**Background**

We sell toys and hobby goods online and want a small quadcopter with a camera and propeller guards for first-time pilots. They fly in living rooms and, on calm dry days, in gardens. They hit walls, drop the drone and pick it up by whatever sticks out. Most returns in this class come from parts broken in the parcel or in the first week, so buyers must be able to replace exposed parts at home.

**Goals**

- Fly for 6 minutes on one charge, at a flying mass of 116 g.
- Lift at least 1.3 times its own weight at full throttle.
- Meet a flat wall with the guards before the blades, even when banked 30° toward it. The guards need not keep fingers out.
- Survive being lifted by any one guard, and a 1 m fall onto a wooden floor with only home-replaceable damage.
- Send live pictures to a phone. The view is set by hand from level to at least 40° down, and stays where it is set.
- Show the pilot which end is the front, also at dusk.
- Let the user change the battery without tools, and guards, landing gear and propellers with at most a small screwdriver.

**Constraints**

- 200,000 a year. This is a cheap product, and cost decides between workable answers.
- At most 380 × 380 × 150 mm ready to fly.
- It runs on 3.7 V. Our existing charger takes a single lithium cell with a BT2.0 plug, outside the drone.
- The handset works at 2.4 GHz.
- The maker is a toy moulder with hand assembly. Its large moulds must open straight, without side actions; small ones may have up to two.
- There is no soldering on the final line; boards and motors arrive with their leads on.

---

### What 116 g and 3.7 V allow

At 116 g, hovering takes 1.14 N. My estimate for the finished drone is 137 g, so I size the drive for 1.34 N, or 0.34 N a rotor. The other loads come from handling: the whole weight hanging from one guard, and falls. Flight loads on the plastic are small.

One cell must feed four motors, so current decides the flying time. Ideal hovering power falls in proportion to propeller diameter, which makes large, slow propellers the first choice.

| Choice | Taken | Rejected | Why |
|---|---|---|---|
| Drive | 144 mm propellers, geared | 75 mm propellers on the motor shafts | At 0.34 N, T^1.5/√(2ρA) gives 1.0 W a rotor against 1.9 W |
| Rotor diagonal | 230 mm | 200 mm | 230/√2 = 163 mm between axes; 200 gives 141 mm, and the discs would overlap |
| Guard | open loop outside the blade tips | full ring round each disc | About 260 mm of band against 480 mm; at 8 mm² the rings add some 6 g in all |
| Shell | PP, 0.75 mm | ABS, 1 mm | ABS weighs (1/0.75) × (1.05/0.90) = 1.56 times as much |
| Camera | tilting ball under the belly | fixed in the nose | A fixed camera can't be set from level to 40° down |

### Turning a 144 mm propeller with an 8.5 mm motor

A brushed coreless motor, 8.5 × 20 mm, gives 1.2 mN·m at 1.6 A. An 11-tooth pinion drives a 56-tooth gear at module 0.3, a ratio of 5.09. At 90% efficiency the rotor gets 1.2 × 5.09 × 0.9 = 5.5 mN·m. Hovering needs 3.9 mN·m at 4,800 rpm and draws 1.15 A. At the 3 A limit the rotor gets 10.5 mN·m, which puts 10.5/8.4 = 1.25 N on the teeth. With a form factor of 0.3 that is 1.25/(2.2 × 0.3 × 0.3) = 6 MPa, modest for acetal.

The motor hangs shaft down, 10.05 mm inboard of the rotor, so the gears lie low in the pod. One nylon carrier holds the motor and both bronze bushes, which fixes the gear centres in a single moulding. The bushes stand 28.2 mm apart between centres and carry a 1.5 mm hardened shaft.

Gear and drive sleeve are pressed on until the shaft meets the floors of their bores. The shaft's length thus sets the 0.4 mm end play, and nobody has to gauge it. Thrust, at most 1.9/4 = 0.48 N, passes from the gear's hub into the lower bush.

### Guards that reach the wall first

Each loop stands on two pegs in a pod and passes under the blades with about 10 mm to spare. Toward a wall at the drone's side it reaches 168 mm from the middle, and the blade tips 153 mm. The tips are about 10 mm higher, so at a 30° bank the guard leads by 15 cos 30° − 10 sin 30° = 8 mm.

Lifting the drone by one bow puts 1.34 N × 82 mm = 110 N·mm on two 3 mm pegs. That is 55/2.65 = 21 MPa in each, below PP's yield of about 30 MPa.

### A shell that opens straight from its mould

The body is an X of two shells that part at one height. Ten screws from below and a hook at each pod's nose close it. At their waist the arms are about 21 × 18 mm. Deep arms make up for the thin wall, and the leads run inside them.

The belly's camera rails would trap the lower mould where the rib that roots the camera's spring tongue stands over them. I break the rails' lips there, so the mould needs no slide.

Tinted lenses close the pods from below, blue in front and green behind, each with a lamp board above it. Two skids hold the belly 67 mm up. With the camera tilted fully down, its snout still clears the floor by 11 mm.

### The camera's grip and its shake

The ball is 42 mm across and holds a bought 720p camera module and a Wi-Fi video board, which sends the pictures to the phone. A tongue from the bracket reaches into it, and an O-ring squeezed against the tongue holds the setting. The pivot screw tightens on a brass spacer, so the O-ring's squeeze doesn't depend on the assembler's hand. The ends of a slot stop the tilt at level and at 45°.

The bracket slides onto the belly rails and clicks behind a spring tongue. The tongue reaches forward under the cell from a low rib of its own, and the bay's front wall is parted to let it bend. The bracket's flanges differ in depth, so it goes on one way round.

### Power, plugs and leads

The 650 mAh cell slides in from the rear, under a deck that carries the main board. A 500 mAh cell would save 4 g, but with a fifth held back it gives only 0.8 × 0.5 Ah/4.8 A = 5 min. The tunnel is 8.5 mm high for a 7.5 mm cell, which leaves room for swelling. The BT2.0 plugs lie in a pocket above the cell.

- Hovering: 4 × 1.15 + 0.4 = 5.0 A. Full throttle: 4 × 1.6 + 0.4 = 6.8 A. Both are under the plug's 9 A.
- All motors at their limit: 4 × 3 + 0.4 = 12.4 A for a moment, under its 15 A peak.
- The slide switch is rated 0.5 A. It carries only the 0.4 A for regulator, lamps and camera; transistors on the board switch the motors.
- Motor and lamp leads pass through notches in a rib of each arm and end in keyed plugs. The switch has a 4-pole plug of its own, so it can't be swapped with a lamp's.

### Pieces, materials and moulds

| Piece | Material | Process | What it asks of the shape |
|---|---|---|---|
| Shells | PP | injection moulding | draft, even walls, no undercuts |
| Lenses | tinted PP | injection moulding | two slides for the snap tabs |
| Guards, skids | PP | injection moulding | parting along the rod |
| Propellers, caps | PP | injection moulding | one mould for each hand; gate hidden under the cap |
| Door, deck, bracket, ball halves | PP | injection moulding | one slide each in deck and bracket |
| Bezel | ABS | injection moulding | gate inside the ball |
| Motor carrier | PA6 | injection moulding | both bush seats in line |
| Gear, pinion, sleeve | acetal | injection moulding | blind bores |
| Rotor shaft | 420 steel | headed, knurled, hardened, ground | stepped end, so that the upper knurl passes the bushes |
| Main and lamp boards | FR4 | etched, placed, reflowed | flat, located by pegs or a fork |
| Motors, bushes, cell, plugs, switch, camera electronics, 28 screws, O-ring, spacer | various | bought | standard seats |

### Building it and mending it

1. Build each drive: bushes, motor and pinion into the carrier, then gear and shaft from below and the sleeve from above.
2. Lay switch, camera socket and door into the lower shell. Screw deck and board down together; the deck shuts the door's pins in.
3. Fit drives and lamp boards, plug in the leads and close the shells.
4. Add lenses, skids, guards, propellers and caps.
5. Slide on the camera and plug it in, then insert the cell.

Guards and skids pull out of ribbed holes. A propeller needs its cap pulled off and one screw undone.

### Checked against the brief

- **Mass 116 g:** missed; estimated at 137 g with the cell that the flying time needs. With walls already at 0.75 mm I see no cheap way to shed 21 g, so I ask the buyer: may the drone weigh 137 g?
- **6 minutes:** to be tested in flight. With a fifth of the charge held back, 0.8 × 0.65 Ah/5.0 A = 6.2 min, which leaves little to spare.
- **Lift 1.3 times weight:** 1.9 N against 1.34 N, about 1.4 by estimate; to be tested.
- **Guards first at 30°:** met as first contact with a flat wall, by 8 mm. The thin loops bend, so they hold off gentle bumps only; a harder one can still bring the blades to the wall. A furniture edge can enter between two guards.
- **Lifted by one guard:** to be tested. At the bow the pegs see 21 MPa, but a lift at one side of the loop loads one peg more, and the holes must keep their grip. If that peg took it all, 1.34 N × 79 mm/2.65 mm³ = 40 MPa would pass PP's yield. How the two share the load must be worked out before release, and the pegs thickened if one sees too much.
- **1 m fall:** to be tested.
- **Camera tilt 40°:** met, 45°. Holding the setting and live pictures are to be tested.
- **Front seen at dusk:** two colours; brightness to be tested.
- **Size:** met, 337 × 337 × 136 mm.
- **3.7 V, BT2.0 plug and outside charging:** met.
- **2.4 GHz handset:** radio fitted; reach to be tested.
- **Battery and exposed parts:** the battery change needs no tools; pull-out forces are to be tested.
- **Moulds and line:** met. The shells need no slides, small moulds at most two, and the line does no soldering, provided the switch is bought with its leads on.
- **Cost at 200,000 a year:** not costed; parts, moulds and hand assembly have yet to be priced, and the choices above compared on it.

Weak spots that stay open:

- Both hands of propeller fit every shaft, so a wrong refit is possible. The drone would then flip at take-off with its blades running, so propellers and arms bear moulded letters, A for clockwise and B for counter-clockwise, as is usual on such toys. A careless refit stays possible. Sleeves and hubs with different flats for each hand would prevent it; I ask the buyer whether letters are enough.
- The nylon carrier swells with moisture: 30.7 mm × 0.7% = 0.2 mm, half the end play.
- The tongue alone would put the camera's sway near 250 Hz, but the belly's give lowers my estimate to 160 Hz. Blades pass at 2 × 4,800/60 = 160 Hz in hover, so the picture may shake. The belly round the rails, and if need be the tongue, must be stiffened until the sway lies well above the 2 × 5,700/60 = 190 Hz of full throttle.
- The pinion's press fit on a plain 1 mm shaft, the propeller screws and caps, and the lens snaps need endurance tests.
- The motor shunts are read without an amplifier, and the antenna's end lies free in the shell. Whether the controller can read the 3 A limit closely enough that way is still to be calculated.
- Vents leave the inside open to dust and water.
- Some of the moulds' shut-offs are steep and may wear early.

The drone can't be released until the buyer has answered on the mass and the propellers, and the open sums, changes and tests are done.

design.py (build123d, millimetres) builds the pieces and their assembly, and ends with product, the parts list, where each made piece names the folder of its shop programs. Its other words: bodies: what moves as one, the first standing still; joins: how the copies of a body hold; joints: a tree, each at 0 in the pose drawn; after: joints that move first; holds_by: the pair that keeps a setting, or hand, or load; stops: copies that meet at the end of a range; couples: gears, screws, belts and cables; cables: drawn only; order: each copy with the way it comes from, and how far; show: about six seconds of the product at work; limbs: a latch, tab or flap that bends as part of its piece; yearly: how many are made in a year; spec: the ratings, loads, sizes and flows of such a product; turn: leaves its place by turning; aside: pushed off its place meanwhile; drives: what moves each axis; tools: tool points with their payload; balances: it walks, flies, swims or balances. Part 1 of 3:

FILE: design.py
import functools
import math

from build123d import *

# The camera looks along -y. On an arm, r runs outward from the middle and t across.

DRAFT = 0.6
CUT = Mode.SUBTRACT

# ---- Skin
ROTOR_R = 115  # middle to rotor axis
ARM_ANGLES = {"front left": -45, "front right": -135, "rear right": 135, "rear left": 45}
SEAM = 97  # height at which the shells part
WALL = 0.75  # shells, lenses and camera case are PP, which is light and survives crashes; ABS of 1 mm would add a fifth to the flying mass
POD_NOSE = 16.3  # rotor axis to the pod's tip
POD_TOP = 116.8
LENS_Z = 83  # the lens's rim
LENS_FROM = 78
FLOOR_Z = LENS_Z + WALL  # inside of the pod's floor
# Control ribs of half an arm: keel r, rim r, rim t, keel z, fullness below, ridge z, fullness above, lean above
SKIN = [
    (0, 27.5, 27.5, 67.5, 0.72, 117, 0.50, 0.06),  # crown
    (2, 36.5, 22.5, 67.5, 0.70, 117, 0.50, 0.06),
    (36, 46, 17, 68.5, 0.62, 113, 0.52, 0.06),
    (53, 57, 13.5, 80, 0.55, 108.5, 0.55, 0.06),
    (68, 69, 11, 87, 0.55, 105.5, 0.55, 0.06),
    (82, 82, 10, 89.5, 0.60, 103.5, 0.60, 0.06),
    (93, 93, 11.5, 74.5, 0.66, 106.5, 0.58, 0.12),
    (104, 104, 13.8, 72.5, 0.74, 114.5, 0.46, 0.30),
    (115, 115, 14.1, 72.5, 0.78, 120, 0.36, 0.42),
]

# ---- Screws and their holes
SCREW_D, SCREW_PILOT, SCREW_FREE, SCREW_WELL = 1.7, 1.25, 1.9, 3.6  # pilots as for PP
SMALL_SCREW_D, SMALL_PILOT = 1.4, 1.05
BOSS_D = 3.4
SHELL_SCREWS = (40, 83)  # r on each arm
WAIST_SCREWS = [(30 * side, -9) for side in (1, -1)]  # ahead of the belly's recesses
SPIGOT = 1.5  # the upper bosses enter the lower ones so far
SHELL_SEAT = SEAM - SPIGOT - 1.2

# ---- Rotor drive
MODULE, GEAR_TEETH, PINION_TEETH, PINION_SHIFT, BACKLASH = 0.3, 56, 11, 0.4, 0.1
MESH = MODULE * (GEAR_TEETH + PINION_TEETH) / 2
MOTOR_D, MOTOR_L, MOTOR_SHAFT, MOTOR_OUT = 8.5, 20, 1.0, 5  # 8520 coreless motor, with its plain ground shaft
GRIP, KNURL_GRIP, RIB_GRIP = 0.04, 0.02, 0.2  # interference of a plain seat, of a shaft before knurling, and of crush ribs
CATCH, CATCH_PLAY = 0.5, 0.15  # how far a barb reaches over its ledge, and its room to drop in
SHAFT_D, SHAFT_CHAMFER = 1.5, 0.2
SHAFT_END_D, SHAFT_END_L = 1.4, 4  # stepped down well inside the sleeve, so that the upper knurl passes through the bushes
PRESS_FLOOR = 0.8  # pinion, gear and sleeve are pressed on until the shaft's end meets the floor of their bore
BUSH_D, BUSH_L, BUSH_FLANGE_D, BUSH_FLANGE = 3, 3, 4, 0.5
END_PLAY = 0.4  # what the shaft's length leaves, with gear and sleeve pressed home
CARRIER_Z, CARRIER_H, CARRIER_TUBE_D, CARRIER_EAR, CARRIER_LIP, CARRIER_CUP = 85.6, 30.7, 4.6, 1.2, 0.9, 9
CARRIER_FEET = (-9, 7.4)  # screw on one side, peg on the other
CARRIER_PEG = 1.8
MOTOR_Z = CARRIER_Z + CARRIER_LIP
GEAR_HUB, GEAR_FACE = 4.2, 2.2
GEAR_Z = CARRIER_Z - BUSH_FLANGE - END_PLAY - GEAR_HUB
PINION_L, PINION_GRIP = 4.4, 0.05
PINION_Z = MOTOR_Z - MOTOR_OUT - PRESS_FLOOR
SLEEVE_Z = CARRIER_Z + CARRIER_H + BUSH_FLANGE
SLEEVE_D, SLEEVE_FLATS, SLEEVE_L, SLEEVE_FOOT, SLEEVE_BORE = 4.6, 3.4, 13.2, 2.4, 6.9
SLEEVE_GATE_FLAT = 1.8  # from the axis to a flat on the foot, on which the gate's vestige clears bush and collar
SHAFT_Z = GEAR_Z + PRESS_FLOOR
SHAFT_L = SLEEVE_Z + SLEEVE_BORE - SHAFT_Z

# ---- Propeller, from the hub's lower edge
PROP_Z = 118.3
HUB_D, HUB_H, BLADE_Z = 11, 8, 5.2
HUB_SOCKET = 8  # length over which the sleeve's flats drive it
HUB_SEAT = SLEEVE_Z + SLEEVE_L - PROP_Z  # bears on the sleeve's end
HUB_TOP = HUB_SEAT + 1
CAP_SEAT_D, CAP_SEAT_H, CAP_D, CAP_H = 8.6, 2.2, 10.6, 10
BLADE_EDGE, BLADE_CAMBER = 0.7, 0.04
# radius, chord, share of the chord ahead of the blade's axis, pitch angle, thickness
BLADE = [(3, 7.5, 0.5, 22, 1.6), (9, 13.5, 0.46, 24, 1.4), (16, 18.5, 0.42, 23, 1.2), (24, 21, 0.39, 20, 1.1), (33, 20.5, 0.37, 17, 1.0),
         (43, 18.5, 0.36, 14, 0.9), (53, 15.5, 0.35, 12, 0.85), (62, 13, 0.34, 10, 0.8), (69, 11, 0.33, 9, 0.75), (72, 7, 0.35, 9, 0.75)]
PROP_ANGLES = {"front left": 43, "front right": -38, "rear right": 15, "rear left": -18}

# ---- Letters on propellers and arms, A for clockwise and B for counter-clockwise: outline, then holes
LETTERS = {
    "A": [[(-2.5, -3), (-1.3, -3), (-0.86, -1.6), (0.86, -1.6), (1.3, -3), (2.5, -3), (0.6, 3), (-0.6, 3)], [(-0.54, -0.6), (0.54, -0.6), (0, 1.1)]],
    "B": [[(-2, -3), (1.2, -3), (2.1, -2.2), (2.1, -0.7), (1.5, 0), (2.1, 0.7), (2.1, 2.2), (1.2, 3), (-2, 3)],
          [(-0.9, -2), (1, -2), (1, -0.55), (-0.9, -0.55)], [(-0.9, 0.55), (1, 0.55), (1, 2), (-0.9, 2)]],
}
LETTER_RISE, BLADE_LETTER_R, ARM_LETTER_R = 0.3, 24, 75

# ---- Pod details
HOOK_R, HOOK_T, HOOK_W, HOOK_TOP = 127, 1.0, 5, 102.5  # outer face of the hook that shuts the pod's nose
SILL_R, SILL_Z, WINDOW_W = HOOK_R + 0.15, SEAM + 1.4, 8
VENT_W = 2
VENTS = [(91.5, 7.3, 101.5), (96.3, 7.9, 102), (101.1, 8.2, 103)]  # r, inner t, lower edge
NOTCH = (5, 6.3, 110.3)  # window in each side of the cone: width, inner t, lower edge
TAB_T, TAB_THICK, TAB_W, TAB_RAMP, LEDGE_W, LEDGE_Z = 10.7, 1.0, 4, 0.3, 1.6, 89.5  # lens tabs
ARM_RIB_R, WIRE_T = 70, 4.8
RIM_TABS = (1.2, 3.5, 6.4)  # places along the skin's ribs

# ---- Lamp board, from its screw
LAMP_R, LAMP_Z, LAMP_T, LAMP_W = 100.4, 80, 0.8, 5.6
LAMP_ENDS, LAMP_WIRES = (-5.4, 18.5), (-3.9, 1.3)

# ---- Guard
GUARD_ROOT = (122.8, 8.8)
GUARD_PLAN = [GUARD_ROOT, (135, 18.5), (157, 31), (175, 46), (197, 47), (204, 21), (206, 0)]  # control points, r and t
GUARD_W, GUARD_H, GUARD_Z = (2.4, 1.5), 4.5, 100.5  # an upright band, thicker at its roots than at the bow
GUARD_RISE, GUARD_RAMP = 14, (141, 193)
GUARD_EYE_D, GUARD_PEG_D, PEG_L = 4.2, 3, 6  # pegs
GUARD_OUT = 38  # direction in which the rod leaves the pod

# ---- Skid
SOCKET_Z, SOCKET_R, SOCKET_L, SOCKET_W = 73.5, 53, 20, 7.8
FOOT_L, FOOT_W, FOOT_DEPTH, FOOT_RIDGE = 18, 5.8, 1.5, 14
SKID_PEG_R, SKID_PEG_D = 55.5, 3.6
TRACK = 48.5  # middle to rail
LEG_TAPER = 0.7  # where a leg is wide, it thins from its round outer edge to the inner one
# Control sections of a leg and half the rail: x, y, z, half width, half thickness, skew, turn toward the rail
SKID = [(39.1, 39.1, 74.2, 4.4, 2.2, 0.85, 0), (43, 45, 60, 4.2, 2.1, 0.83, 0), (46, 50.5, 48, 3.6, 2.1, 0.72, 0), (TRACK, 55, 36, 3.0, 2, 0.35, 0),
        (TRACK, 56, 26, 2.7, 2, 0, 0), (TRACK, 56, 17, 2.5, 2, 0, 0), (TRACK, 55.5, 9, 2.3, 2, 0, 10), (TRACK, 53.5, 2.1, 2.3, 2, 0, 45),
        (TRACK, 46, 2, 2.2, 2, 0, 85), (TRACK, 37, 3.2, 2.1, 2, 0, 92), (TRACK, 20, 3.2, 2, 2, 0, 90), (TRACK, 0, 3.2, 2, 2, 0, 90)]

CELL_L, CELL_W, CELL_T, CELL_BOARD = 52, 25, 7.5, 4  # 752550 pouch cell with its protection board
CELL_TAB = (18, 5, 0.3)  # pull tab of tape, folded across the cell's end
BAY_HALF, BAY_Z, BAY_END, SILL_Y, LINTEL_Z = 13, 76.2, 37.5, 35.1, 90.3
GUIDE_T, GUIDE_H, GUIDE_LAP, GUIDE_FLARE = 0.7, 4, 13, 25  # side guides: thickness, height over the runners, reach along the cell, angle of their lead-ins
DOOR_T, DOOR_PIN_D, DOOR_PIN_END, DOOR_HEEL, DOOR_OPEN = 1.8, 2.4, 16.4, 2.7, 90
DOOR_Y, DOOR_Z = BAY_END - 0.2 - DOOR_T / 2, BAY_Z - WALL - DOOR_T / 2  # hinge axis
LATCH_ROOT, LATCH_TIP, LATCH_H, LATCH_RIB, LATCH_CATCH, LATCH_BEND = -7, 3, 1.9, 2.1, 0.6, 7
LATCH_TAB_W, LATCH_TAB = 5, 1.4  # thumb tab on the rib's free end
LATCH_Z = LINTEL_Z - DOOR_Z - LATCH_H - 0.45
HINGE_HALF = DOOR_PIN_D / 2 + 1
PAD_T, PAD_SQUEEZE = 2, 0.6  # foam on the cell's nose meets the bay's front wall and presses the cell against the shut door
CELL_FRONT = DOOR_Y - DOOR_T / 2 - CELL_TAB[2] - CELL_L
BAY_FRONT = CELL_FRONT - PAD_T + PAD_SQUEEZE
DECK_Z, DECK_T, DECK_EAR_H, DECK_SPIGOT = 84.7, 0.8, 3.2, 2.4  # the tunnel under it takes a cell that has swollen by a tenth
DECK_REAR, DECK_RAIL = DOOR_Y - DOOR_T / 2 - 0.1, 10.8
POCKET_Y, POCKET_Z = 22.3, DECK_Z + DECK_T  # front and floor of the pocket over the cell, in which the battery's plugs and leads lie
POCKET_LEAD_X, POCKET_SLOT, POCKET_NOTCH = 9.5, 3.2, (6, 29.5)  # slot in its roof for the board's leads, notch in its floor for the cell's
ROOF_SLOTS, ROOF_SLOT_W, ROOF_SLOT_L = (-9, -3, 3), 3, 10  # they lighten the roof and are too narrow to pass the plugs
BATTERY_PLUG_AT, BATTERY_PLUG_W, BATTERY_PLUG_H, BATTERY_PITCH = (1.5, 32.1), 6.4, 3.4, 2  # BT2.0

# ---- Main board
BOARD_W, BOARD_T, BOARD_HOLES, BOARD_HOLE_D = 42, 0.8, 18, 2
BOARD_Z = DECK_Z + DECK_EAR_H  # it is screwed down hard, as in toys of this size; the sensor's own filter takes out the vibration
BOARD_PEGS, BOARD_PEG_D = [(6.5, BOARD_HOLES * side) for side in (1, -1)], 1.6  # they take the board one way round only
CORNERS = [(1, -1), (-1, -1), (-1, 1), (1, 1)]  # in the order of the arms
MOTOR_SOCKETS = [(17.5 * x, 10 * y, -90 * x) for x, y in CORNERS]  # x, y, angle
LAMP_SOCKETS = [(11.5 * x, 18 * y, 90 - 90 * y) for x, y in CORNERS]
SWITCH_SOCKET, CAMERA_SOCKET = (18, 0, -90), (-18, 0, 90)
BATTERY_PADS, BATTERY_PAD_HOLE = [(2.2, 18), (-2.2, 18)], 1.4
ANTENNA_PAD, ANTENNA_HOLE = (-6.5, -19), 0.7
# Sockets: pins, pitch, length, width, height, body's offset from the pins, pin, hole
EH_2 = (2, 2.5, 7.5, 3.8, 6, -0.3, 0.64, 1.0)  # JST EH
PICO_2 = (2, 1.25, 4.25, 3.2, 4.2, 0.45, 0.35, 0.5)  # Molex PicoBlade
PICO_3 = (3, 1.25, 5.5, 3.2, 4.2, 0.45, 0.35, 0.5)
PICO_4 = (4, 1.25, 6.75, 3.2, 4.2, 0.45, 0.35, 0.5)
SWITCH_PINS = (1, 4)  # the switch's plug is too wide for a lamp's or the camera's socket, and their plugs can't span these pins
SOCKET_FLOOR, SOCKET_WALL, PLUG_PROUD = 1.2, 0.5, 1.4

# ---- Switch and the recess opposite
RECESS_X, RECESS_Y, RECESS_W, RECESS_L, RECESS_Z = 25.5, 5, 5.6, 14, 73.6
SWITCH_L, SWITCH_W, SWITCH_H, SWITCH_LEVER, SWITCH_TRAVEL = 8.6, 4.4, 4.5, 3, 2
SWITCH_LEGS, SWITCH_LEG_W = 8.2, 1.2  # the two legs of its frame
SWITCH_Z = RECESS_Z + WALL + SWITCH_H  # it hangs lever down
OUTLET_L, OUTLET_W, OUTLET_H, OUTLET_NOSE = 7, 4.4, 5, 4  # the camera's socket; its nose brings the plug's head out of the recess
CLIP_W, CLIP_T = 4.4, 0.9
CLIPPED = [(RECESS_X, SWITCH_L, SWITCH_W, SWITCH_H), (-RECESS_X, OUTLET_L, OUTLET_W, OUTLET_H)]

# ---- Camera bracket and its rails
BELLY_Z = 67.2
RAIL_IN, RAIL_OUT, RAIL_END, RAIL_GAP, RAIL_DROP = 9.6, 11.7, 15, 1.3, 2.2
RAIL_WINDOW_TOP = BELLY_Z + 4
BRACKET_TOP, BRACKET_BOTTOM, BRACKET_HALF, BRACKET_FRONT, BRACKET_REAR = BELLY_Z, 55, 9, -16.5, RAIL_END - 0.1  # its crush ribs press its top against the belly
HOOD_HALF, HOOD_L, HOOD_TOP, HOOD_BOTTOM = 14.5, 12, 62.3, 51
FLANGE_T = 1.1
RAIL_KEY = {1: 0, -1: 0.6}  # the right flange and its rail are so much deeper, so that the camera goes in one way round only
RELEASE_RIB = -8.2  # rear face of the cross rib under the cell
RELEASE_W, RELEASE_T, RELEASE_ROOT, RELEASE_TIP, RELEASE_CATCH = 7, 1.6, RELEASE_RIB - 1, -26.5, 0.8  # spring tongue in the belly, rooted in that rib
TONGUE_T, TONGUE_W = 2, 6.6
WING_HALF, WING_TIP, WING_T, WING_END = 4.4, 2.8, 0.9, 4.6  # the tongue's flanges: half their width at root and end, their thickness, where they end
LEAD_HOLE = (-7.7, -1.4, -1.8, 1.8)  # in the bracket's floor; it passes the camera's plug

# ---- Camera ball, from its centre
BALL_Y, BALL_Z, BALL_R = 2.5, 35.5, 21
CHEEK_X, CHEEK_D, CHEEK_H = 17.4, 21.5, 0.7
TAIL_HALF, TAIL_END, TAIL_BOTTOM, TAIL_TOP = 13, 21.5, -11.5, 3
SNOUT_W, SNOUT_RISE, SNOUT_FRONT, SNOUT_BACK, BEZEL_WALL = 14, 5.5, -28.4, -14, 1.1
BALL_VENT = (-14, -7.7, 2.6, 7)  # y, z, width, height
TILT = 45
SPACER_D, SPACER_BORE, SPACER_L = 2.5, 1.8, 4  # the pivot's screw tightens on this
RING_SEAT_D, FRICTION_CORD, FRICTION_GAP = 4.5, 1.5, 1.25
BALL_SCREWS, BALL_SEATS = [(0, 0), (13, -2)], (SPACER_L - TONGUE_T / 2, 2.6)  # the first is the pivot
BARREL_D, BARREL_FRONT, BARREL_SHOULDER = 8, -27.6, -23.5  # M7 lens in its holder
HOLDER_HALF, HOLDER_L = 4.2, 5
VIDEO_W, VIDEO_Y, VIDEO_Z, VIDEO_T = 20, (-6, 20), -8, 1.0

ALONG_X = Location(Plane.YZ)  # local x, y, z lie along y, z, x
ALONG_Y = Location(Plane.XZ)  # local x, y, z lie along x, z, -y


# ---------------------------------------------------------------- Drafted features
def lean(height, draft=DRAFT):
    return abs(height) * math.tan(math.radians(draft))


def post(d, root, tip, at=(0, 0), draft=DRAFT, mode=Mode.ADD):
    """A boss, pin or cored hole along z, d across at its tip and wider toward its root."""
    plane = Plane((*at, root), x_dir=(0.6, 0.8, 0), z_dir=(0, 0, tip - root))
    high = abs(tip - root)
    add(Solid.make_cone(d / 2 + lean(high, draft), d / 2, high, plane) if draft else Solid.make_cylinder(d / 2, high, plane), mode=mode)


def block(x0, x1, y0, y1, root, tip, draft=DRAFT, corner=0, mode=Mode.ADD):
    """A rib, pad or pocket along z, of these sizes at its tip and wider toward its root."""
    grow = lean(tip - root, draft)
    plane = Plane(((x0 + x1) / 2, (y0 + y1) / 2, root), x_dir=(1, 0, 0), z_dir=(0, 0, tip - root))
    base = Face.make_rect(abs(x1 - x0) + 2 * grow, abs(y1 - y0) + 2 * grow, plane)
    if corner:
        base = base.fillet_2d(corner + grow, base.vertices())
    add(Solid.extrude_taper(base, (0, 0, tip - root), draft) if draft else Solid.extrude(base, (0, 0, tip - root)), mode=mode)


def oblong(x, y, length, width, root, tip, draft=DRAFT, mode=Mode.ADD):
    """A block with round ends."""
    block(x - length / 2, x + length / 2, y - width / 2, y + width / 2, root, tip, draft, min(length, width) / 2 - 0.15, mode)


def pilot(mouth, end, at):
    """A cored hole for a tapping screw, of its size at half depth."""
    post(SCREW_PILOT - lean(end - mouth), mouth, end, at, mode=CUT)


def ribbed_hole(d, mouth, end):
    """The hollow for a peg, along z, with four crush ribs that grip it."""
    lead_in = math.copysign(0.5, end - mouth)
    with BuildPart() as hole:
        post(d + 0.1, mouth, end)
        with PolarLocations(0, 4, 45):
            block((d - RIB_GRIP) / 2, d, -0.3, 0.3, end, mouth + lead_in, 0, mode=CUT)
    return hole.part


def on_arms():
    return PolarLocations(0, len(ARM_ANGLES), ARM_ANGLES["rear left"])


def blend(rows, u):
    """The smooth curve that control rows guide: u is 0 beside the second row, 1 beside the third."""
    i = min(max(int(u), 0), len(rows) - 4)
    s = u - i
    weights = ((1 - s) ** 3, 3 * s**3 - 6 * s * s + 4, -3 * s**3 + 3 * s * s + 3 * s + 1, s**3)
    return [sum(w * v for w, v in zip(weights, column)) / 6 for column in zip(*rows[i : i + 4])]


def oval(centre, first, second, full=2, taper=0):
    """Points round a section with these half axes. Fuller than 2, it nears a rectangle; with a taper, it thins toward the second axis's negative end."""
    points = []
    for k in range(25):
        cos, sin = math.cos(k % 24 * math.pi / 12), math.sin(k % 24 * math.pi / 12)
        reach = (abs(cos) ** full + abs(sin) ** full) ** (-1 / full)
        points.append(centre + first * (reach * cos * (1 - taper * (1 - sin) / 2)) + second * (reach * sin))
    return points


def rod(ovals):
    """A smooth solid through these sections."""
    side = Face.make_surface_from_array_of_points(ovals, tol=0.01, min_deg=3)
    return Solid(Shell([side, *(Face(Wire([edge])) for edge in side.edges().sort_by(SortBy.LENGTH)[:2])])).fix()


def letters(hand, r, angle, body):
    """Two opposite letters that stand out evenly on a body's top."""
    outline, *holes = LETTERS[hand]
    with BuildPart() as marks:
        with BuildSketch():
            with PolarLocations(r, 2, angle):
                Polygon(*outline, align=None)
                for hole in holes:
                    Polygon(*hole, align=None, mode=CUT)
        extrude(amount=150, both=True)
        add(Pos(0, 0, LETTER_RISE) * body, mode=Mode.INTERSECT)
    return marks.part


# ---------------------------------------------------------------- Skin
@functools.cache
def skin_ribs(side):
    """Four points to each rib, from keel or ridge to the rim. Mirrored ribs at both ends keep the skin smooth there."""
    ribs = []
    for n, (keel, r, t, low, full_low, high, full_high, slope) in enumerate(SKIN):
        z, full, slope = (high, full_high, slope) if side > 0 else (low, full_low, 0.05)
        run = r - keel
        ribs.append([(keel, 0, z), (keel + run * full * (n < 2), t * full, z), (r - run * slope * full, t - t * slope * full, SEAM + (z - SEAM) * full), (r, t, SEAM)])
    before = [(-ribs[1][0][0], 0, ribs[1][0][2]), *((t, r, z) for r, t, z in ribs[1][1:])]
    after = [(2 * ROTOR_R - r, t, z) for r, t, z in ribs[-2]]
    return [sum(rib, ()) for rib in (before, *ribs, after)]


def skin_point(side, u, v, wall=0):
    """u runs from the middle to the pod, v from keel or ridge (0) to the rim (1); wall steps inward."""
    rib = blend(skin_ribs(side), u)
    weights = ((1 - v) ** 3, 3 * v * (1 - v) ** 2, 3 * v * v * (1 - v), v**3)
    point = sum((Vector(*rib[3 * k : 3 * k + 3]) * w for k, w in enumerate(weights)), Vector())
    if wall:
        along = skin_point(side, u + 0.01, v) - skin_point(side, u - 0.01, v)
        point -= along.cross(skin_point(side, u, v + 0.001) - point).normalized() * (wall * side)
    return point


@functools.cache
def skin(side, wall=0):
    """The X-shaped body above (1) or below (-1) the seam; with a wall, the room inside it."""
    steps, grid = 4 * (len(SKIN) - 1), []
    for i in range(steps + 1):
        rim, near = (skin_point(side, i / 4, v, wall).Z for v in (1, 0.95))
        end = 1 - 0.05 * (SEAM - rim) / (near - rim)
        row = []
        for j in range(13):
            r, t, z = skin_point(side, i / 4, end * j / 12, wall)
            if i == 0:
                r = t = (r + t) / 2 * (j > 0)
            row.append((ROTOR_R if i == steps else r, t * (j > 0), SEAM if j == 12 else z))
        grid.append(row)
    flank = Face.make_surface_from_array_of_points(grid, tol=0.01, min_deg=3)
    stretch = (POD_NOSE - wall) / grid[-1][-1][1]
    nose = Face.revolve(flank.edges().sort_by(Axis.X)[-1], -180, Axis((ROTOR_R, 0, 0), (0, 0, 1)))
    nose = nose.transform_geometry(Matrix([[stretch, 0, 0, ROTOR_R * (1 - stretch)], [0, 1, 0, 0], [0, 0, 1, 0]]))
    faces = [face.rotate(Axis.Z, angle) for angle in ARM_ANGLES.values() for face in (flank, flank.mirror(Plane.XZ), nose)]
    rim = Wire([edge for face in faces for edge in face.edges() if abs(edge.position_at(0.5).Z - SEAM) < 0.001])
    return Solid(Shell([*faces, Face(rim)]))


# ---------------------------------------------------------------- Lower shell
def arm_pads():
    """What stands out under one arm."""
    with BuildPart() as pads:
        oblong(SOCKET_R, 0, SOCKET_L, SOCKET_W, SEAM - 7, SOCKET_Z)  # skid socket
        post(BOSS_D, LENS_Z + 0.4, LAMP_Z, (LAMP_R, 0))  # lamp board's boss and the fork that keeps it in line
        block(LAMP_R - 0.4, LAMP_R + 0.4, -LAMP_W / 2 - 0.9, LAMP_W / 2 + 0.9, LENS_Z + 0.4, LAMP_Z - LAMP_T)
        block(LAMP_R - 1, LAMP_R + 1, -LAMP_W / 2 - 0.1, LAMP_W / 2 + 0.1, LAMP_Z - 2, LAMP_Z, mode=CUT)
        post(BOSS_D, LENS_Z + 0.4, LENS_Z - 2.2, (ROTOR_R + CARRIER_FEET[0], CARRIER_FEET[1]))  # carrier's boss
    return pads.part


def belly_pads():
    with BuildPart() as pads:
        edge = RAIL_OUT + 1
        block(-edge, edge, -RAIL_END, RAIL_END + 1, BELLY_Z + 3, BELLY_Z, corner=1)  # seat of the camera bracket
        for side in (1, -1):
            block(side * RAIL_IN, side * (edge - 0.1), -RAIL_END + 1, RAIL_END + 0.9, BELLY_Z + 2, BELLY_Z - RAIL_DROP - RAIL_KEY[side])  # rail
            block(side * BAY_HALF, side * (DOOR_PIN_END + 1.1), DOOR_Y - HINGE_HALF, DOOR_Y + HINGE_HALF, DECK_Z, DOOR_Z - HINGE_HALF)  # hinge cheek
        block(-1.5, 1.5, RAIL_END + 0.1, RAIL_END + 2.3, BELLY_Z + 3, BELLY_Z - RAIL_DROP - max(RAIL_KEY.values()))  # the bracket's end stop
        block(-BAY_HALF - WALL, BAY_HALF + WALL, 22, BAY_END + 0.9, SEAM - 3, BAY_Z - WALL)  # rear end of the battery bay
        with BuildSketch(Plane.YZ):  # barb of the release tongue
            face, low = BRACKET_FRONT - 0.1, BRACKET_TOP - RELEASE_CATCH
            Polygon((face, low), (face, BELLY_Z + 4), (face - 7, BELLY_Z + 4), (face - 3, low + 1), (face - 0.8, low), align=None)
        extrude(amount=RELEASE_W / 2 - 1, both=True)
    return pads.part


@functools.cache
def lower_outside():
    with BuildPart() as outside:
        add(skin(-1))
        with on_arms():
            block(LENS_FROM, ROTOR_R + 25, -20, 20, 60, LENS_Z, 0, mode=CUT)
            add(arm_pads())
        add(belly_pads())
    return outside.part


def screw_tower(at):
    """Stands round a shell screw's well, and takes the upper shell's boss in its top."""
    post(SCREW_WELL + 2 * WALL, BELLY_Z - 1, SEAM - 0.1, at)
    post(BOSS_D + 0.2, SEAM, SEAM - SPIGOT, at, mode=CUT)


def screw_well(at):
    post(SCREW_WELL, BELLY_Z - 2, SHELL_SEAT, at)
    post(SCREW_FREE, SHELL_SEAT, SEAM - SPIGOT, at, 0)


def lower_arm_fittings():
    """What stands inside one arm."""
    low = BELLY_Z - 1
    with BuildPart() as fittings:
        block(LENS_FROM + 6, ROTOR_R + 20, -18, 18, low, FLOOR_Z, 0)  # pod floor
        oblong(SOCKET_R, 0, SOCKET_L + 0.6, SOCKET_W + 0.6, low, SOCKET_Z + FOOT_DEPTH + WALL)
        post(SKID_PEG_D + 2.2, low, SOCKET_Z + FOOT_DEPTH + PEG_L + 0.5, (SKID_PEG_R, 0))
        for r in SHELL_SCREWS:
            screw_tower((r, 0))
        block(ARM_RIB_R - 0.35, ARM_RIB_R + 0.35, -14, 14, LENS_Z, SEAM - 1.5)  # cross rib, notched for the wires
        post(BOSS_D, LENS_Z, CARRIER_Z - 0.5, (LAMP_R, 0))
        for side in (1, -1):
            block(ARM_RIB_R - 1, ARM_RIB_R + 1, side * (WIRE_T - 1.2), side * (WIRE_T + 1.2), SEAM, SEAM - 5.5, mode=CUT)
            post(BOSS_D, LENS_Z, CARRIER_Z, (ROTOR_R + CARRIER_FEET[0], side * CARRIER_FEET[1]))
            block(ROTOR_R - LEDGE_W / 2, ROTOR_R + LEDGE_W / 2, side * (TAB_T + 0.15), side * 15, LENS_Z, LEDGE_Z)  # ledge for the lens's tab
            root = (GUARD_ROOT[0], side * GUARD_ROOT[1])
            post(GUARD_PEG_D + 1.8, LENS_Z, SEAM, root)
            with Locations(root):
                add(ribbed_hole(GUARD_PEG_D, SEAM, SEAM - PEG_L - 1), mode=CUT)
                post(2, SEAM - PEG_L, FLOOR_Z + 0.3, (-0.2, -0.2 * side), mode=CUT)  # cores the boss down to the floor
            for u in RIM_TABS:  # tabs that line the two rims up
                here, ahead = skin_point(-1, u, 1), skin_point(-1, u + 0.01, 1)
                clear = WALL + 0.3 + (here - skin_point(1, u, 0.93)).Y
                with Locations(Location((here.X, side * here.Y), side * math.degrees(math.atan2((ahead - here).Y, (ahead - here).X)))):
                    block(-0.35, 0.35, 0, -side * (clear + 1.3), low + 8, SEAM - 0.2)
                    block(-0.35, 0.35, -side * clear, -side * (clear + 1.3), SEAM - 0.2, SEAM + 1.3, 0)
        peg = (ROTOR_R + CARRIER_FEET[0], -CARRIER_FEET[1])
        post(CARRIER_PEG, CARRIER_Z, CARRIER_Z + CARRIER_EAR + 0.3, peg, 0)
        post(CARRIER_PEG - 0.6, CARRIER_Z + CARRIER_EAR + 0.3, CARRIER_Z + CARRIER_EAR + 0.6, peg, 45)
        block(HOOK_R - HOOK_T, HOOK_R, -HOOK_W / 2, HOOK_W / 2, LENS_Z, HOOK_TOP - 0.5)  # nose hook
        with BuildSketch(Plane.XZ):
            Polygon((HOOK_R - 0.5, SILL_Z + CATCH_PLAY), (SILL_R + CATCH, SILL_Z + CATCH_PLAY), (SILL_R + CATCH, SILL_Z + 1.2), (HOOK_R - 0.5, HOOK_TOP), align=None)
        extrude(amount=HOOK_W / 2 - 0.2, both=True)
    return fittings.part


def lower_arm_pockets():
    """Hollows of one arm that reach through its skin."""
    with BuildPart() as pockets:
        start, end = SKID_PEG_R + SKID_PEG_D / 2 + 1.1, SOCKET_R + SOCKET_L / 2 - WALL
        block(start, end, -2.1, 2.1, SEAM - 6, SOCKET_Z + FOOT_DEPTH + WALL, corner=1)
        block(SOCKET_R - 7, SKID_PEG_R - SKID_PEG_D / 2 - 1.1, -3, 3, SEAM - 6, SOCKET_Z + FOOT_DEPTH + WALL + 0.05, corner=1)
        post(SCREW_PILOT, CARRIER_Z + 1, LENS_Z - 2.2, (ROTOR_R + CARRIER_FEET[0], CARRIER_FEET[1]), 0)
    return pockets.part


def clip(length, width, height):
    """A hook for one end of the switch or the camera's socket, and a fence for one side."""
    face, under = length / 2 + 0.1, RECESS_Z + WALL + height + CATCH_PLAY
    with BuildPart() as holder:
        block(-CLIP_W / 2, CLIP_W / 2, face, face + CLIP_T, RECESS_Z, under + 1.2)
        with BuildSketch(Plane.YZ):
            tip = length / 2 - CATCH
            Polygon((tip, under), (face + 0.5, under), (face + 0.5, under + 1.7), (tip, under + 0.6), align=None)
        extrude(amount=CLIP_W / 2 - 0.1, both=True)
        block(-SWITCH_LEG_W / 2 - 0.3, SWITCH_LEG_W / 2 + 0.3, 0, face + CLIP_T + 1, under + 2, under - 0.1, mode=CUT)  # the barb is forked round the switch's leg
        block(width / 2 + 0.15, width / 2 + 0.15 + WALL, -2, 2, RECESS_Z, RECESS_Z + WALL + 2.5)
    return holder.part


def belly_fittings():
    """What stands inside the belly."""
    low = BELLY_Z - 1
    with BuildPart() as fittings:
        block(-BAY_HALF - 0.3, BAY_HALF + 0.3, RELEASE_RIB - WALL, RELEASE_RIB, low, BAY_Z - 0.5)  # roots the release tongue and stays clear of the cell
        with BuildSketch(Plane.YZ):  # thickens the release tongue from its root to past its barb
            root, top = RELEASE_RIB - 0.3, BELLY_Z + RELEASE_T
            Polygon((root, low), (root, top), (2 - RAIL_END, top), (-RAIL_END, top + 1.3), (RELEASE_TIP + 3, top + 3.2), (RELEASE_TIP + 3, low), align=None)
        extrude(amount=RELEASE_W / 2 + 0.4, both=True)
        block(-BAY_HALF - WALL, BAY_HALF + WALL, BAY_END, BAY_END + 8, low, LINTEL_Z + WALL, 0)  # roof and sides of the porch
        block(-BAY_HALF - WALL, BAY_HALF + WALL, DOOR_Y - DOOR_HEEL - 1.2, BAY_END, low, BAY_Z)  # sill
        for side in (1, -1):
            block(side * 5.5, side * (BAY_HALF + 0.3), BAY_FRONT - WALL, BAY_FRONT, low, BAY_Z + 6)  # the bay's front wall, parted over the release tongue
            block(side * 7.2, side * 7.9, BAY_FRONT - 5, BAY_FRONT - 0.4, low, BAY_Z + 4)  # buttress before it
            block(side * 7.2, side * 7.9, BAY_FRONT - 0.4, 33, low, BAY_Z)  # smooth runners under the cell, level with the sill
            block(side * BAY_HALF, side * (BAY_HALF + GUIDE_T), BAY_FRONT - 0.4, CELL_FRONT + GUIDE_LAP, low, BAY_Z + GUIDE_H)  # guides, in line with the doorway's sides
            block(side * BAY_HALF, side * BOARD_HOLES, BOARD_HOLES - 0.35, BOARD_HOLES + 0.35, low, DECK_Z)
            for start, length in ((CELL_FRONT + GUIDE_LAP - 0.05, 3.2), (BOARD_HOLES + 0.35, 5.5)):  # lead-ins steer the cell's soft nose past the ends of guide and rib
                with Locations(Location((side * BAY_HALF, start), -side * GUIDE_FLARE)):
                    block(0, side * GUIDE_T, 0, length, low, BAY_Z + GUIDE_H - 1)
            block(side * BAY_HALF, side * (DOOR_PIN_END + 1.1), DOOR_Y - HINGE_HALF, DOOR_Y + HINGE_HALF, low, DECK_Z)
            oblong(side * RECESS_X, RECESS_Y, RECESS_W + 2 * WALL, RECESS_L + 2 * WALL, low, RECESS_Z + WALL)
        for x, y in CORNERS:
            post(BOSS_D + 0.2, low, DECK_Z + DECK_SPIGOT, (x * BOARD_HOLES, y * BOARD_HOLES))
            pilot(DECK_Z + DECK_SPIGOT, DECK_Z - 5, (x * BOARD_HOLES, y * BOARD_HOLES))
        for at in WAIST_SCREWS:
            screw_tower(at)
        for x, *sizes in CLIPPED:
            with Locations((x, RECESS_Y)), PolarLocations(0, 2):
                add(clip(*sizes))
    return fittings.part


def belly_pockets():
    with BuildPart() as pockets:
        for side in (1, -1):
            block(side * (RAIL_IN - 0.1), side * RAIL_OUT, -RAIL_END + 0.9, RAIL_END, RAIL_WINDOW_TOP, BELLY_Z - RAIL_GAP - RAIL_KEY[side])  # window over the rail's lip
            block(side * (BAY_HALF - 0.5), side * (DOOR_PIN_END + 0.3), DOOR_Y - DOOR_PIN_D / 2 - 0.1, DOOR_Y + DOOR_PIN_D / 2 + 0.1, SEAM - 4, DOOR_Z - DOOR_PIN_D / 2 - 0.05)  # groove for the door's pin
    return pockets.part


@functools.cache
def lower_room():
    """The hollow of the lower shell, and all that lies above it."""
    with BuildPart() as room:
        add(skin(-1, WALL))
        block(-110, 110, -110, 110, SEAM, SEAM + 25, 0)
        block(-BAY_HALF, BAY_HALF, 24, BAY_END - 0.05, SEAM - 2, BAY_Z)
        block(WALL - RAIL_OUT, RAIL_OUT - WALL, WALL - RAIL_END + 0.1, RAIL_END, BAY_Z, BELLY_Z + WALL + 0.05, corner=1)  # behind the bracket's seat
        add(belly_fittings(), mode=CUT)
        add(belly_pockets())
        with on_arms():
            add(lower_arm_fittings(), mode=CUT)
            add(lower_arm_pockets())
    return room.part


def lower_arm_openings():
    with BuildPart() as openings:
        for r in SHELL_SCREWS:
            screw_well((r, 0))
        oblong(SOCKET_R, 0, FOOT_L + 0.3, FOOT_W + 0.3, SOCKET_Z - 2, SOCKET_Z + FOOT_DEPTH)
        with Locations((SKID_PEG_R, 0)):
            add(ribbed_hole(SKID_PEG_D, SOCKET_Z + FOOT_DEPTH, SOCKET_Z + FOOT_DEPTH + PEG_L + 0.5))
        post(MODULE * GEAR_TEETH + 1.6, LENS_Z - 3, FLOOR_Z, (ROTOR_R, 0), 0)  # room for the gears
        post(5, LENS_Z - 3, FLOOR_Z, (ROTOR_R - MESH, 0), 0)
        block(ROTOR_R - TAB_W / 2 - 0.15, ROTOR_R + TAB_W / 2 + 0.15, -TAB_T - 0.08, TAB_T + 0.08, LENS_Z - 1, FLOOR_Z, 0)
        block(LAMP_R - 10, LAMP_R - 2.6, -4.5, 4.5, LENS_Z - 1, FLOOR_Z, 0, 1)  # passes the lamp's plug
        post(SMALL_PILOT, LAMP_Z, CARRIER_Z - 0.5, (LAMP_R, 0), 0)
        block(HOOK_R, SILL_R + CATCH + 0.2, -HOOK_W / 2 - 0.2, HOOK_W / 2 + 0.2, LENS_Z - 1, SILL_Z + CATCH_PLAY)  # window under the hook's barb
    return openings.part


@functools.cache
def lower_openings():
    """Wells, recesses and windows that open downward."""
    low = BELLY_Z - 4
    with BuildPart() as openings:
        oblong(0, (RELEASE_ROOT + RELEASE_TIP) / 2 + 2, RELEASE_W + 2, RELEASE_ROOT - RELEASE_TIP + 6, low, BAY_Z - 1)  # slit round the release tongue
        oblong(0, (RELEASE_ROOT + RELEASE_TIP) / 2 + 3, RELEASE_W, RELEASE_ROOT - RELEASE_TIP + 6, BAY_Z, low, mode=CUT)
        block(-8, 8, RELEASE_ROOT, RELEASE_ROOT + 10, low, BAY_Z, 0, mode=CUT)
        block(-BAY_HALF, BAY_HALF, BAY_END - 0.05, BAY_END + 9, low, LINTEL_Z)  # porch of the battery door
        block(-BAY_HALF, BAY_HALF, SILL_Y, BAY_END, low, BAY_Z)
        block(-BAY_HALF, BAY_HALF, DOOR_Y - DOOR_HEEL - 0.3, BAY_END, low, BAY_Z - WALL)  # room for the door's heel
        for side in (1, -1):
            oblong(side * RECESS_X, RECESS_Y, RECESS_W, RECESS_L, low, RECESS_Z)
            # The rail's lip is broken under the release tongue's rib, so that the mould can draw out downward there
            block(side * (RAIL_IN - 0.2), side * (RAIL_OUT + 0.1), RELEASE_RIB - WALL - 0.25, RELEASE_RIB + 0.25, low, RAIL_WINDOW_TOP + 0.1)
        block(RECESS_X - 1.25, RECESS_X + 1.25, RECESS_Y - 2.5, RECESS_Y + 2.5, RECESS_Z - 1, RECESS_Z + WALL, 0)  # switch lever
        block(-RECESS_X - 1.75, -RECESS_X + 1.75, RECESS_Y - 3, RECESS_Y + 3, RECESS_Z - 1, RECESS_Z + WALL, 0)  # passes the nose of the camera's socket
        for x, length, _, height in CLIPPED:  # windows under the clips' barbs
            with Locations((x, RECESS_Y)), PolarLocations(0, 2):
                block(-CLIP_W / 2 - 0.1, CLIP_W / 2 + 0.1, length / 2 - CATCH - 0.2, length / 2 + 0.1, RECESS_Z - 1, RECESS_Z + WALL + height + CATCH_PLAY)
        for at in WAIST_SCREWS:
            screw_well(at)
        with on_arms():
            add(lower_arm_openings())
    return openings.part


def make_lower_shell():
    with BuildPart() as shell:
        add(lower_outside())
        block(-105, 105, -105, 105, SEAM, HOOK_TOP + 1, 0)  # stock for the hooks and tabs that rise past the seam
        add(lower_room(), mode=CUT)
        add(lower_openings(), mode=CUT)
    return shell.part


# ---------------------------------------------------------------- Upper shell
def scoop(width, root, tip):
    """The hollow in the pod's cone, on both sides, in which a guard's end stands."""
    for side in (1, -1):
        with Locations(Location((GUARD_ROOT[0], side * GUARD_ROOT[1]), side * GUARD_OUT)):
            oblong(5, 0, width + 10, width, root, tip)


@functools.cache
def upper_outside():
    with BuildPart() as outside:
        add(skin(1))
        with on_arms():
            block(ROTOR_R - 20, ROTOR_R + 20, -20, 20, POD_TOP, POD_TOP + 5, 0, mode=CUT)
        for hand, arm in (("A", "front left"), ("B", "front right")):  # and on the arms opposite, whose rotors turn the same way
            add(letters(hand, ARM_LETTER_R, ARM_ANGLES[arm], skin(1)))
    return outside.part


def screw_boss(at):
    """Takes a shell screw."""
    post(BOSS_D, POD_TOP + 3, SEAM - SPIGOT, at)
    pilot(SEAM - SPIGOT, SEAM - SPIGOT + 7.5, at)


def upper_arm_fittings():
    """What hangs inside one arm."""
    high = POD_TOP + 3
    with BuildPart() as fittings:
        block(ROTOR_R - 12, ROTOR_R + 12, -12, 12, high, POD_TOP - WALL, 0)
        post(CARRIER_TUBE_D + 2, high, POD_TOP - 2.8, (ROTOR_R, 0))  # collar round the carrier's tube
        block(ROTOR_R - MESH + 2.4, ROTOR_R - MESH + 4.4, -0.35, 0.35, high, MOTOR_Z + MOTOR_L + 0.3)  # keeps the motor in its cup
        for r in SHELL_SCREWS:
            screw_boss((r, 0))
        scoop(GUARD_EYE_D + 0.4 + 2 * WALL, high, SEAM)
        block(SILL_R, ROTOR_R + POD_NOSE + 1, -WINDOW_W / 2 - WALL, WINDOW_W / 2 + WALL, high, SEAM, 0)  # sill and sides of the nose window
        block(ROTOR_R - 20, ROTOR_R + 30, -30, 30, SEAM - 1, SEAM, 0, mode=CUT)
    return fittings.part


@functools.cache
def upper_room():
    """The hollow of the upper shell, and all that lies below it."""
    with BuildPart() as waist:
        for at in WAIST_SCREWS:
            screw_boss(at)
    with BuildPart() as room:
        add(skin(1, WALL))
        block(-110, 110, -110, 110, SEAM, SEAM - 20, 0)
        add(waist.part, mode=CUT)
        with on_arms():
            add(upper_arm_fittings(), mode=CUT)
    return room.part


def upper_arm_openings():
    high = POD_TOP + 4
    with BuildPart() as openings:
        post(CARRIER_TUBE_D + 0.25, high, POD_TOP - 2.8, (ROTOR_R, 0))
        post(CARRIER_TUBE_D + 0.2, POD_TOP + 0.1, POD_TOP - 0.5, (ROTOR_R, 0), 45)  # countersunk clear of the turning sleeve
        scoop(GUARD_EYE_D + 0.4, high, SEAM)
        block(SILL_R, ROTOR_R + POD_NOSE + 2, -WINDOW_W / 2, WINDOW_W / 2, high, SILL_Z)  # nose window, in which the hook catches
        for side in (1, -1):
            for r, t, z in VENTS:
                block(r - VENT_W / 2, r + VENT_W / 2, side * t, side * 16, high, z)
            block(ROTOR_R - NOTCH[0] / 2, ROTOR_R + NOTCH[0] / 2, side * NOTCH[1], side * 16, high, NOTCH[2])
    return openings.part


@functools.cache
def upper_openings():
    """Vents and windows that open upward."""
    with BuildPart() as openings:
        with on_arms():
            add(upper_arm_openings())
    return openings.part


def make_upper_shell():
    with BuildPart() as shell:
        add(upper_outside())
        block(-105, 105, -105, 105, SEAM, SEAM - SPIGOT - 1, 0)  # stock for the spigots that reach past the seam
        add(upper_room(), mode=CUT)
        add(upper_openings(), mode=CUT)
    return shell.part


# ---------------------------------------------------------------- Lens, from the rotor axis at its rim
def pod_bottom(wall):
    with BuildPart() as bowl:
        with Locations(Location((-ROTOR_R, 0, -LENS_Z), -ARM_ANGLES["rear left"])):
            add(skin(-1, wall))
        block(LENS_FROM - ROTOR_R, 25, -20, 20, -20, 0, 0, mode=Mode.INTERSECT)
    return bowl.part


def lens_room():
    with BuildPart() as room:
        add(pod_bottom(WALL))
        for side in (1, -1):
            block(-TAB_W / 2, TAB_W / 2, side * (TAB_T - TAB_THICK - 0.1), side * 15, -12, 0, mode=CUT)  # root of a tab
        block(-0.4, 0.4, -15, 15, -12, LAMP_Z - LENS_Z - 3.5, mode=CUT)  # rib that keeps the bowl from closing under the tabs
    return room.part


def lens_tabs():
    """Two snap tabs whose ramps draw the lens up to the pod and let go when it is prised off."""
    start = LEDGE_Z - LENS_Z - TAB_RAMP / 4
    with BuildPart() as tabs:
        with BuildSketch(Plane.YZ):
            tip, inner, crest = TAB_T + 0.15 + CATCH, TAB_T - TAB_THICK, start + TAB_RAMP
            Polygon((inner - 0.1, 0), (TAB_T, 0), (TAB_T, start), (tip, crest), (tip, crest + 0.3), (TAB_T - 0.2, crest + 1.8), (inner, crest + 1.8), align=None)
            mirror(about=Plane.YZ)
        extrude(amount=TAB_W / 2, both=True)
        block(-TAB_W / 2 + 0.1, TAB_W / 2 - 0.1, -15, 15, 0, crest + 2, mode=Mode.INTERSECT)
    return tabs.part


def make_lens():
    with BuildPart() as lens:
        add(pod_bottom(0))
        add(lens_room(), mode=CUT)
        add(lens_tabs())
    return lens.part


# ---------------------------------------------------------------- Guard, from the rotor axis at the seam
def guard_height(r):
    s = min(max((r - GUARD_RAMP[0]) / (GUARD_RAMP[1] - GUARD_RAMP[0]), 0), 1)
    return GUARD_Z - SEAM + GUARD_RISE * s * s * (3 - 2 * s)


def make_guard():
    half = [tuple(2 * a - b for a, b in zip(*GUARD_PLAN[:2])), *GUARD_PLAN]
    plan = half + [(r, -t) for r, t in half[-2::-1]]
    sections = []
    for k in range(5 * (len(plan) - 3) + 1):
        (r, t), (r1, t1) = blend(plan, k / 5), blend(plan, k / 5 + 0.01)
        thick = GUARD_W[0] + (GUARD_W[1] - GUARD_W[0]) * math.sin(math.pi / 2 * (r - GUARD_ROOT[0]) / (GUARD_PLAN[-1][0] - GUARD_ROOT[0]))
        sections.append(oval(Vector(r - ROTOR_R, t, guard_height(r)), Vector(0, 0, GUARD_H / 2), Vector(t1 - t, r - r1, 0).normalized() * (thick / 2), 3))
    with BuildPart() as guard:
        add(rod(sections))
        with Locations(*[(GUARD_ROOT[0] - ROTOR_R, side * GUARD_ROOT[1]) for side in (1, -1)]):
            post(GUARD_EYE_D - 0.1, GUARD_Z - SEAM, 0)
            post(GUARD_EYE_D - 0.1, GUARD_Z - SEAM, GUARD_Z - SEAM + GUARD_H / 2 + 0.2)
            post(GUARD_PEG_D, 0, 0.4 - PEG_L, draft=0)
            post(GUARD_PEG_D - 0.8, 0.4 - PEG_L, -PEG_L, draft=45)
    return guard.part


# ---------------------------------------------------------------- Skid, from the floor under the middle of its rail
def skid_sections():
    """Centre, half thickness and half width of each section, from the rear foot round to the front one."""
    half = [tuple(2 * a - b for a, b in zip(*SKID[:2])), *SKID]
    rows = half + [(x, -y, z, wide, thick, skew, 180 - turn) for x, y, z, wide, thick, skew, turn in half[-2::-1]]
    sections = []
    for k in range(3 * (len(rows) - 3) + 1):
        x, y, z, wide, thick, skew, turn = blend(rows, k / 3)
        out = Vector(skew, math.cos(math.radians(turn)), -math.sin(math.radians(turn)))
        sections.append((Vector(x - TRACK, y, z), Vector(thick, 0, 0), out * wide))
    return sections

def skid_foot():
    """Stands in a socket under an arm. It is thickest along the mould's parting."""
    bottom, top, drop = SOCKET_Z - 0.2, SOCKET_Z + FOOT_DEPTH, lean(FOOT_W, 1)
    with BuildPart() as foot:
        oblong(SOCKET_R, 0, FOOT_L, FOOT_W, bottom - 1, top + 1, 0)
        with BuildSketch(Plane(Location((SOCKET_R, 0), FOOT_RIDGE) * ALONG_X).offset(-FOOT_L)):
            Polygon((0, bottom), (FOOT_W, bottom + drop), (FOOT_W, top - drop), (0, top), (-FOOT_W, top - drop), (-FOOT_W, bottom + drop), align=None)
        extrude(amount=2 * FOOT_L, mode=Mode.INTERSECT)
        post(SKID_PEG_D, top - 0.3, top + PEG_L - 0.4, (SKID_PEG_R, 0), 0)
        post(SKID_PEG_D - 0.8, top + PEG_L - 0.4, top + PEG_L, (SKID_PEG_R, 0), 45)
    return foot.part


def make_skid():
    with BuildPart() as skid:
        with Locations(Location((-TRACK, 0), ARM_ANGLES["rear left"])):
            add(skid_foot())
        mirror(about=Plane.XZ)
        add(rod([oval(centre, thick, wide, taper=LEG_TAPER * (1 - thick.length / wide.length)) for centre, thick, wide in skid_sections()]))
    return skid.part


# ---------------------------------------------------------------- Rotor drive
def make_carrier():
    motor, cup_d = (-MESH, 0), MOTOR_D + 1.7
    with BuildPart() as carrier:
        with BuildSketch():
            with Locations((CARRIER_FEET[0], 0)):
                SlotCenterToCenter(2 * CARRIER_FEET[1], BOSS_D + 0.4, rotation=90)
        extrude(amount=CARRIER_EAR)
        post(cup_d, 0, CARRIER_CUP, motor)
        post(CARRIER_TUBE_D, 0, CARRIER_H - 0.4)
        post(CARRIER_TUBE_D - 0.46, CARRIER_H - 0.4, CARRIER_H, draft=30)
        block(-MESH, 0, -0.4, 0.4, 0, CARRIER_CUP - 0.5)  # web
        post(MOTOR_D + 0.05, CARRIER_CUP, CARRIER_LIP + 2.8, motor, mode=CUT)
        post(MOTOR_D - GRIP, CARRIER_CUP, CARRIER_LIP, motor, 0, CUT)  # seat that centres the can
        with Locations(motor), PolarLocations(0, 3, 60):  # crush ribs that grip the can
            block((MOTOR_D - RIB_GRIP) / 2 + lean(CARRIER_CUP / 2), MOTOR_D / 2 + 0.4, -0.35, 0.35, CARRIER_LIP, CARRIER_CUP - 1)
        post(MOTOR_D - RIB_GRIP, CARRIER_CUP - 1, CARRIER_CUP - 1.4, motor, 20, CUT)  # lead-in
        post(MOTOR_D + 0.2, CARRIER_CUP, CARRIER_CUP - 0.3, motor, 25, CUT)
        post(5, 0, CARRIER_LIP, motor, 0, CUT)
        for end, way in ((0, 1), (CARRIER_H, -1)):
            post(BUSH_D - GRIP, end, end + way * BUSH_L, draft=0, mode=CUT)
            post(BUSH_D - GRIP, end, end + way * 0.3, draft=30, mode=CUT)
            post(BUSH_D - 0.4, end + way * BUSH_L, CARRIER_H / 2, mode=CUT)
        post(SCREW_FREE, 0, CARRIER_EAR, CARRIER_FEET, 0, CUT)
        post(CARRIER_PEG + 0.15, 0, CARRIER_EAR, (CARRIER_FEET[0], -CARRIER_FEET[1]), 0, CUT)
    return carrier.part


def gear_outline(teeth, shift, addendum):
    """Involute teeth at 20 degrees, the first along +x."""
    pressure, pitch = math.radians(20), MODULE * teeth / 2
    base, root, tip = pitch * math.cos(pressure), pitch + MODULE * (shift - 1.25), pitch + MODULE * (shift + addendum)
    thick = MODULE * (math.pi / 2 + 2 * shift * math.tan(pressure)) - BACKLASH / 2
    start = max(base, root)

    def spot(r, middle, side):
        roll = math.acos(min(base / r, 1))
        angle = middle + side * (thick / (2 * pitch) + math.tan(pressure) - pressure - math.tan(roll) + roll)
        return Vector(r * math.cos(angle), r * math.sin(angle))

    edges, step = [], 2 * math.pi / teeth
    for middle in (k * step for k in range(teeth)):
        for side in (-1, 1):
            edges.append(Edge.make_spline([spot(start + (tip - start) * s, middle, side) for s in (0, 0.15, 0.4, 0.7, 1)]))
            if root < start:
                edges.append(Edge.make_line(spot(root, middle, side), spot(start, middle, side)))
        edges.append(Edge.make_three_point_arc(spot(tip, middle, -1), spot(tip, middle, 0), spot(tip, middle, 1)))
        edges.append(Edge.make_three_point_arc(spot(root, middle, 1), spot(root, middle + step / 2, 0), spot(root, middle + step, -1)))
    return Face(Wire(edges))


def make_main_gear():
    top = GEAR_HUB - 0.6
    with BuildPart() as gear:
        with BuildSketch(Plane.XY.offset(top - GEAR_FACE)):
            add(gear_outline(GEAR_TEETH, -PINION_SHIFT, 1))
        extrude(amount=GEAR_FACE)
        post(14, top, top - GEAR_FACE + 0.8, mode=CUT)
        post(3.4, top - GEAR_FACE, GEAR_HUB)
        post(3.4, top - GEAR_FACE, 0)
        with PolarLocations(4.4, 5):
            post(3.6, 0, top, draft=0, mode=CUT)
        post(SHAFT_D - KNURL_GRIP, PRESS_FLOOR, GEAR_HUB, draft=0, mode=CUT)
        post(SHAFT_D - KNURL_GRIP, GEAR_HUB, GEAR_HUB - 0.3, draft=30, mode=CUT)
    return gear.part


def make_pinion():
    with BuildPart() as pinion:
        with BuildSketch():
            add(gear_outline(PINION_TEETH, PINION_SHIFT, 0.8))
        extrude(amount=PINION_L)
        post(MOTOR_SHAFT - PINION_GRIP, PRESS_FLOOR, PINION_L, draft=0, mode=CUT)
        post(MOTOR_SHAFT - PINION_GRIP, PINION_L, PINION_L - 0.3, draft=15, mode=CUT)
    return pinion.part


def shaft_profile():
    """Radius and height of each corner."""
    radius, end, step = SHAFT_D / 2, SHAFT_END_D / 2, SHAFT_L - SHAFT_END_L
    return [(0, 0), (radius - SHAFT_CHAMFER, 0), (radius, SHAFT_CHAMFER), (radius, step - 0.3), (end, step), (end, SHAFT_L - SHAFT_CHAMFER), (end - SHAFT_CHAMFER, SHAFT_L), (0, SHAFT_L)]


def make_rotor_shaft():
    with BuildPart() as shaft:  # knurled at both ends, hardened, and ground between them
        with BuildSketch(Plane.XZ):
            Polygon(*shaft_profile(), align=None)
        revolve(axis=Axis.Z)
    return shaft.part


def flatted_post(play, root, tip):
    """The sleeve's driving end, or with play its socket in the propeller."""
    with BuildPart() as drive:
        post(SLEEVE_D - 0.2 + play, root, tip)
        block(-SLEEVE_D, SLEEVE_D, -(SLEEVE_FLATS + play) / 2, (SLEEVE_FLATS + play) / 2, root, tip, mode=Mode.INTERSECT)
    return drive.part


def make_drive_sleeve():
    with BuildPart() as sleeve:
        post(SLEEVE_D, 0, SLEEVE_FOOT, draft=0)
        block(-SLEEVE_D, SLEEVE_D, -SLEEVE_D, -SLEEVE_GATE_FLAT, 0, SLEEVE_FOOT, mode=CUT)
        add(flatted_post(0, SLEEVE_FOOT, SLEEVE_L))
        chamfer(sleeve.edges().group_by(Axis.Z)[-1], 0.3)
        post(SHAFT_END_D - KNURL_GRIP, 0, SLEEVE_BORE, draft=0, mode=CUT)
        post(SHAFT_D - KNURL_GRIP, 0, SLEEVE_BORE - SHAFT_END_L + 0.2, draft=0, mode=CUT)  # bears on the shaft's full diameter
        post(SHAFT_D - KNURL_GRIP, 0, 0.3, draft=30, mode=CUT)
        post(SCREW_PILOT, SLEEVE_L, SLEEVE_BORE + PRESS_FLOOR, draft=0, mode=CUT)
    return sleeve.part


def make_bush():
    with BuildPart() as bush:  # the flange's bearing face is at z = 0
        post(BUSH_D, 0, -BUSH_L, draft=0)
        post(BUSH_FLANGE_D, 0, BUSH_FLANGE, draft=0)
        chamfer(bush.edges().group_by(Axis.Z)[0], 0.2)
        Hole(SHAFT_D / 2 + 0.02)
    return bush.part


def make_motor_can():
    with BuildPart() as can:
        post(MOTOR_D, 0, -MOTOR_L, draft=0)
        fillet(can.edges().group_by(Axis.Z)[-1], 0.4)
        post(3, 0, 0.5, draft=0)  # front bearing
        post(MOTOR_D - 1, -MOTOR_L, 0.4 - MOTOR_L, draft=0, mode=CUT)  # the rear cap lies inside the rim
        post(MOTOR_SHAFT + 0.06, 0.5, 2 - MOTOR_L, draft=0, mode=CUT)
    return can.part


def make_motor_shaft():
    with BuildPart() as shaft:
        post(MOTOR_SHAFT, MOTOR_OUT, 3 - MOTOR_L, draft=0)
        chamfer(shaft.edges().group_by(Axis.Z)[-1], 0.1)
    return shaft.part


# ---------------------------------------------------------------- Propeller
def blade_line(row, side=0):
    """A blade section's upper (1), lower (-1) or middle (0) line, from the trailing edge to the leading one."""
    x, chord, ahead, pitch, thick = row
    cos, sin = math.cos(math.radians(pitch)), math.sin(math.radians(pitch))
    points = []
    for s in (k / 6 for k in range(7)):
        along, arch = chord * (s - 1 + ahead), 4 * s * (1 - s)
        high = BLADE_EDGE + (thick - BLADE_EDGE) * arch * (0.7 + 0.6 * s)
        points.append((x, along * cos, BLADE_Z + along * sin + chord * BLADE_CAMBER * (arch - 0.5) + side * high / (2 * cos)))
    return Edge.make_spline(points, parameters=list(range(7)))


def blade_rows():
    """Sections at close steps, so that the loft does not bulge."""
    ends = [tuple(2 * a - b for a, b in zip(*pair)) for pair in (BLADE[:2], BLADE[:-3:-1])]
    return [blend([ends[0], *BLADE, ends[1]], k / 2) for k in range(2 * len(BLADE) - 1)]
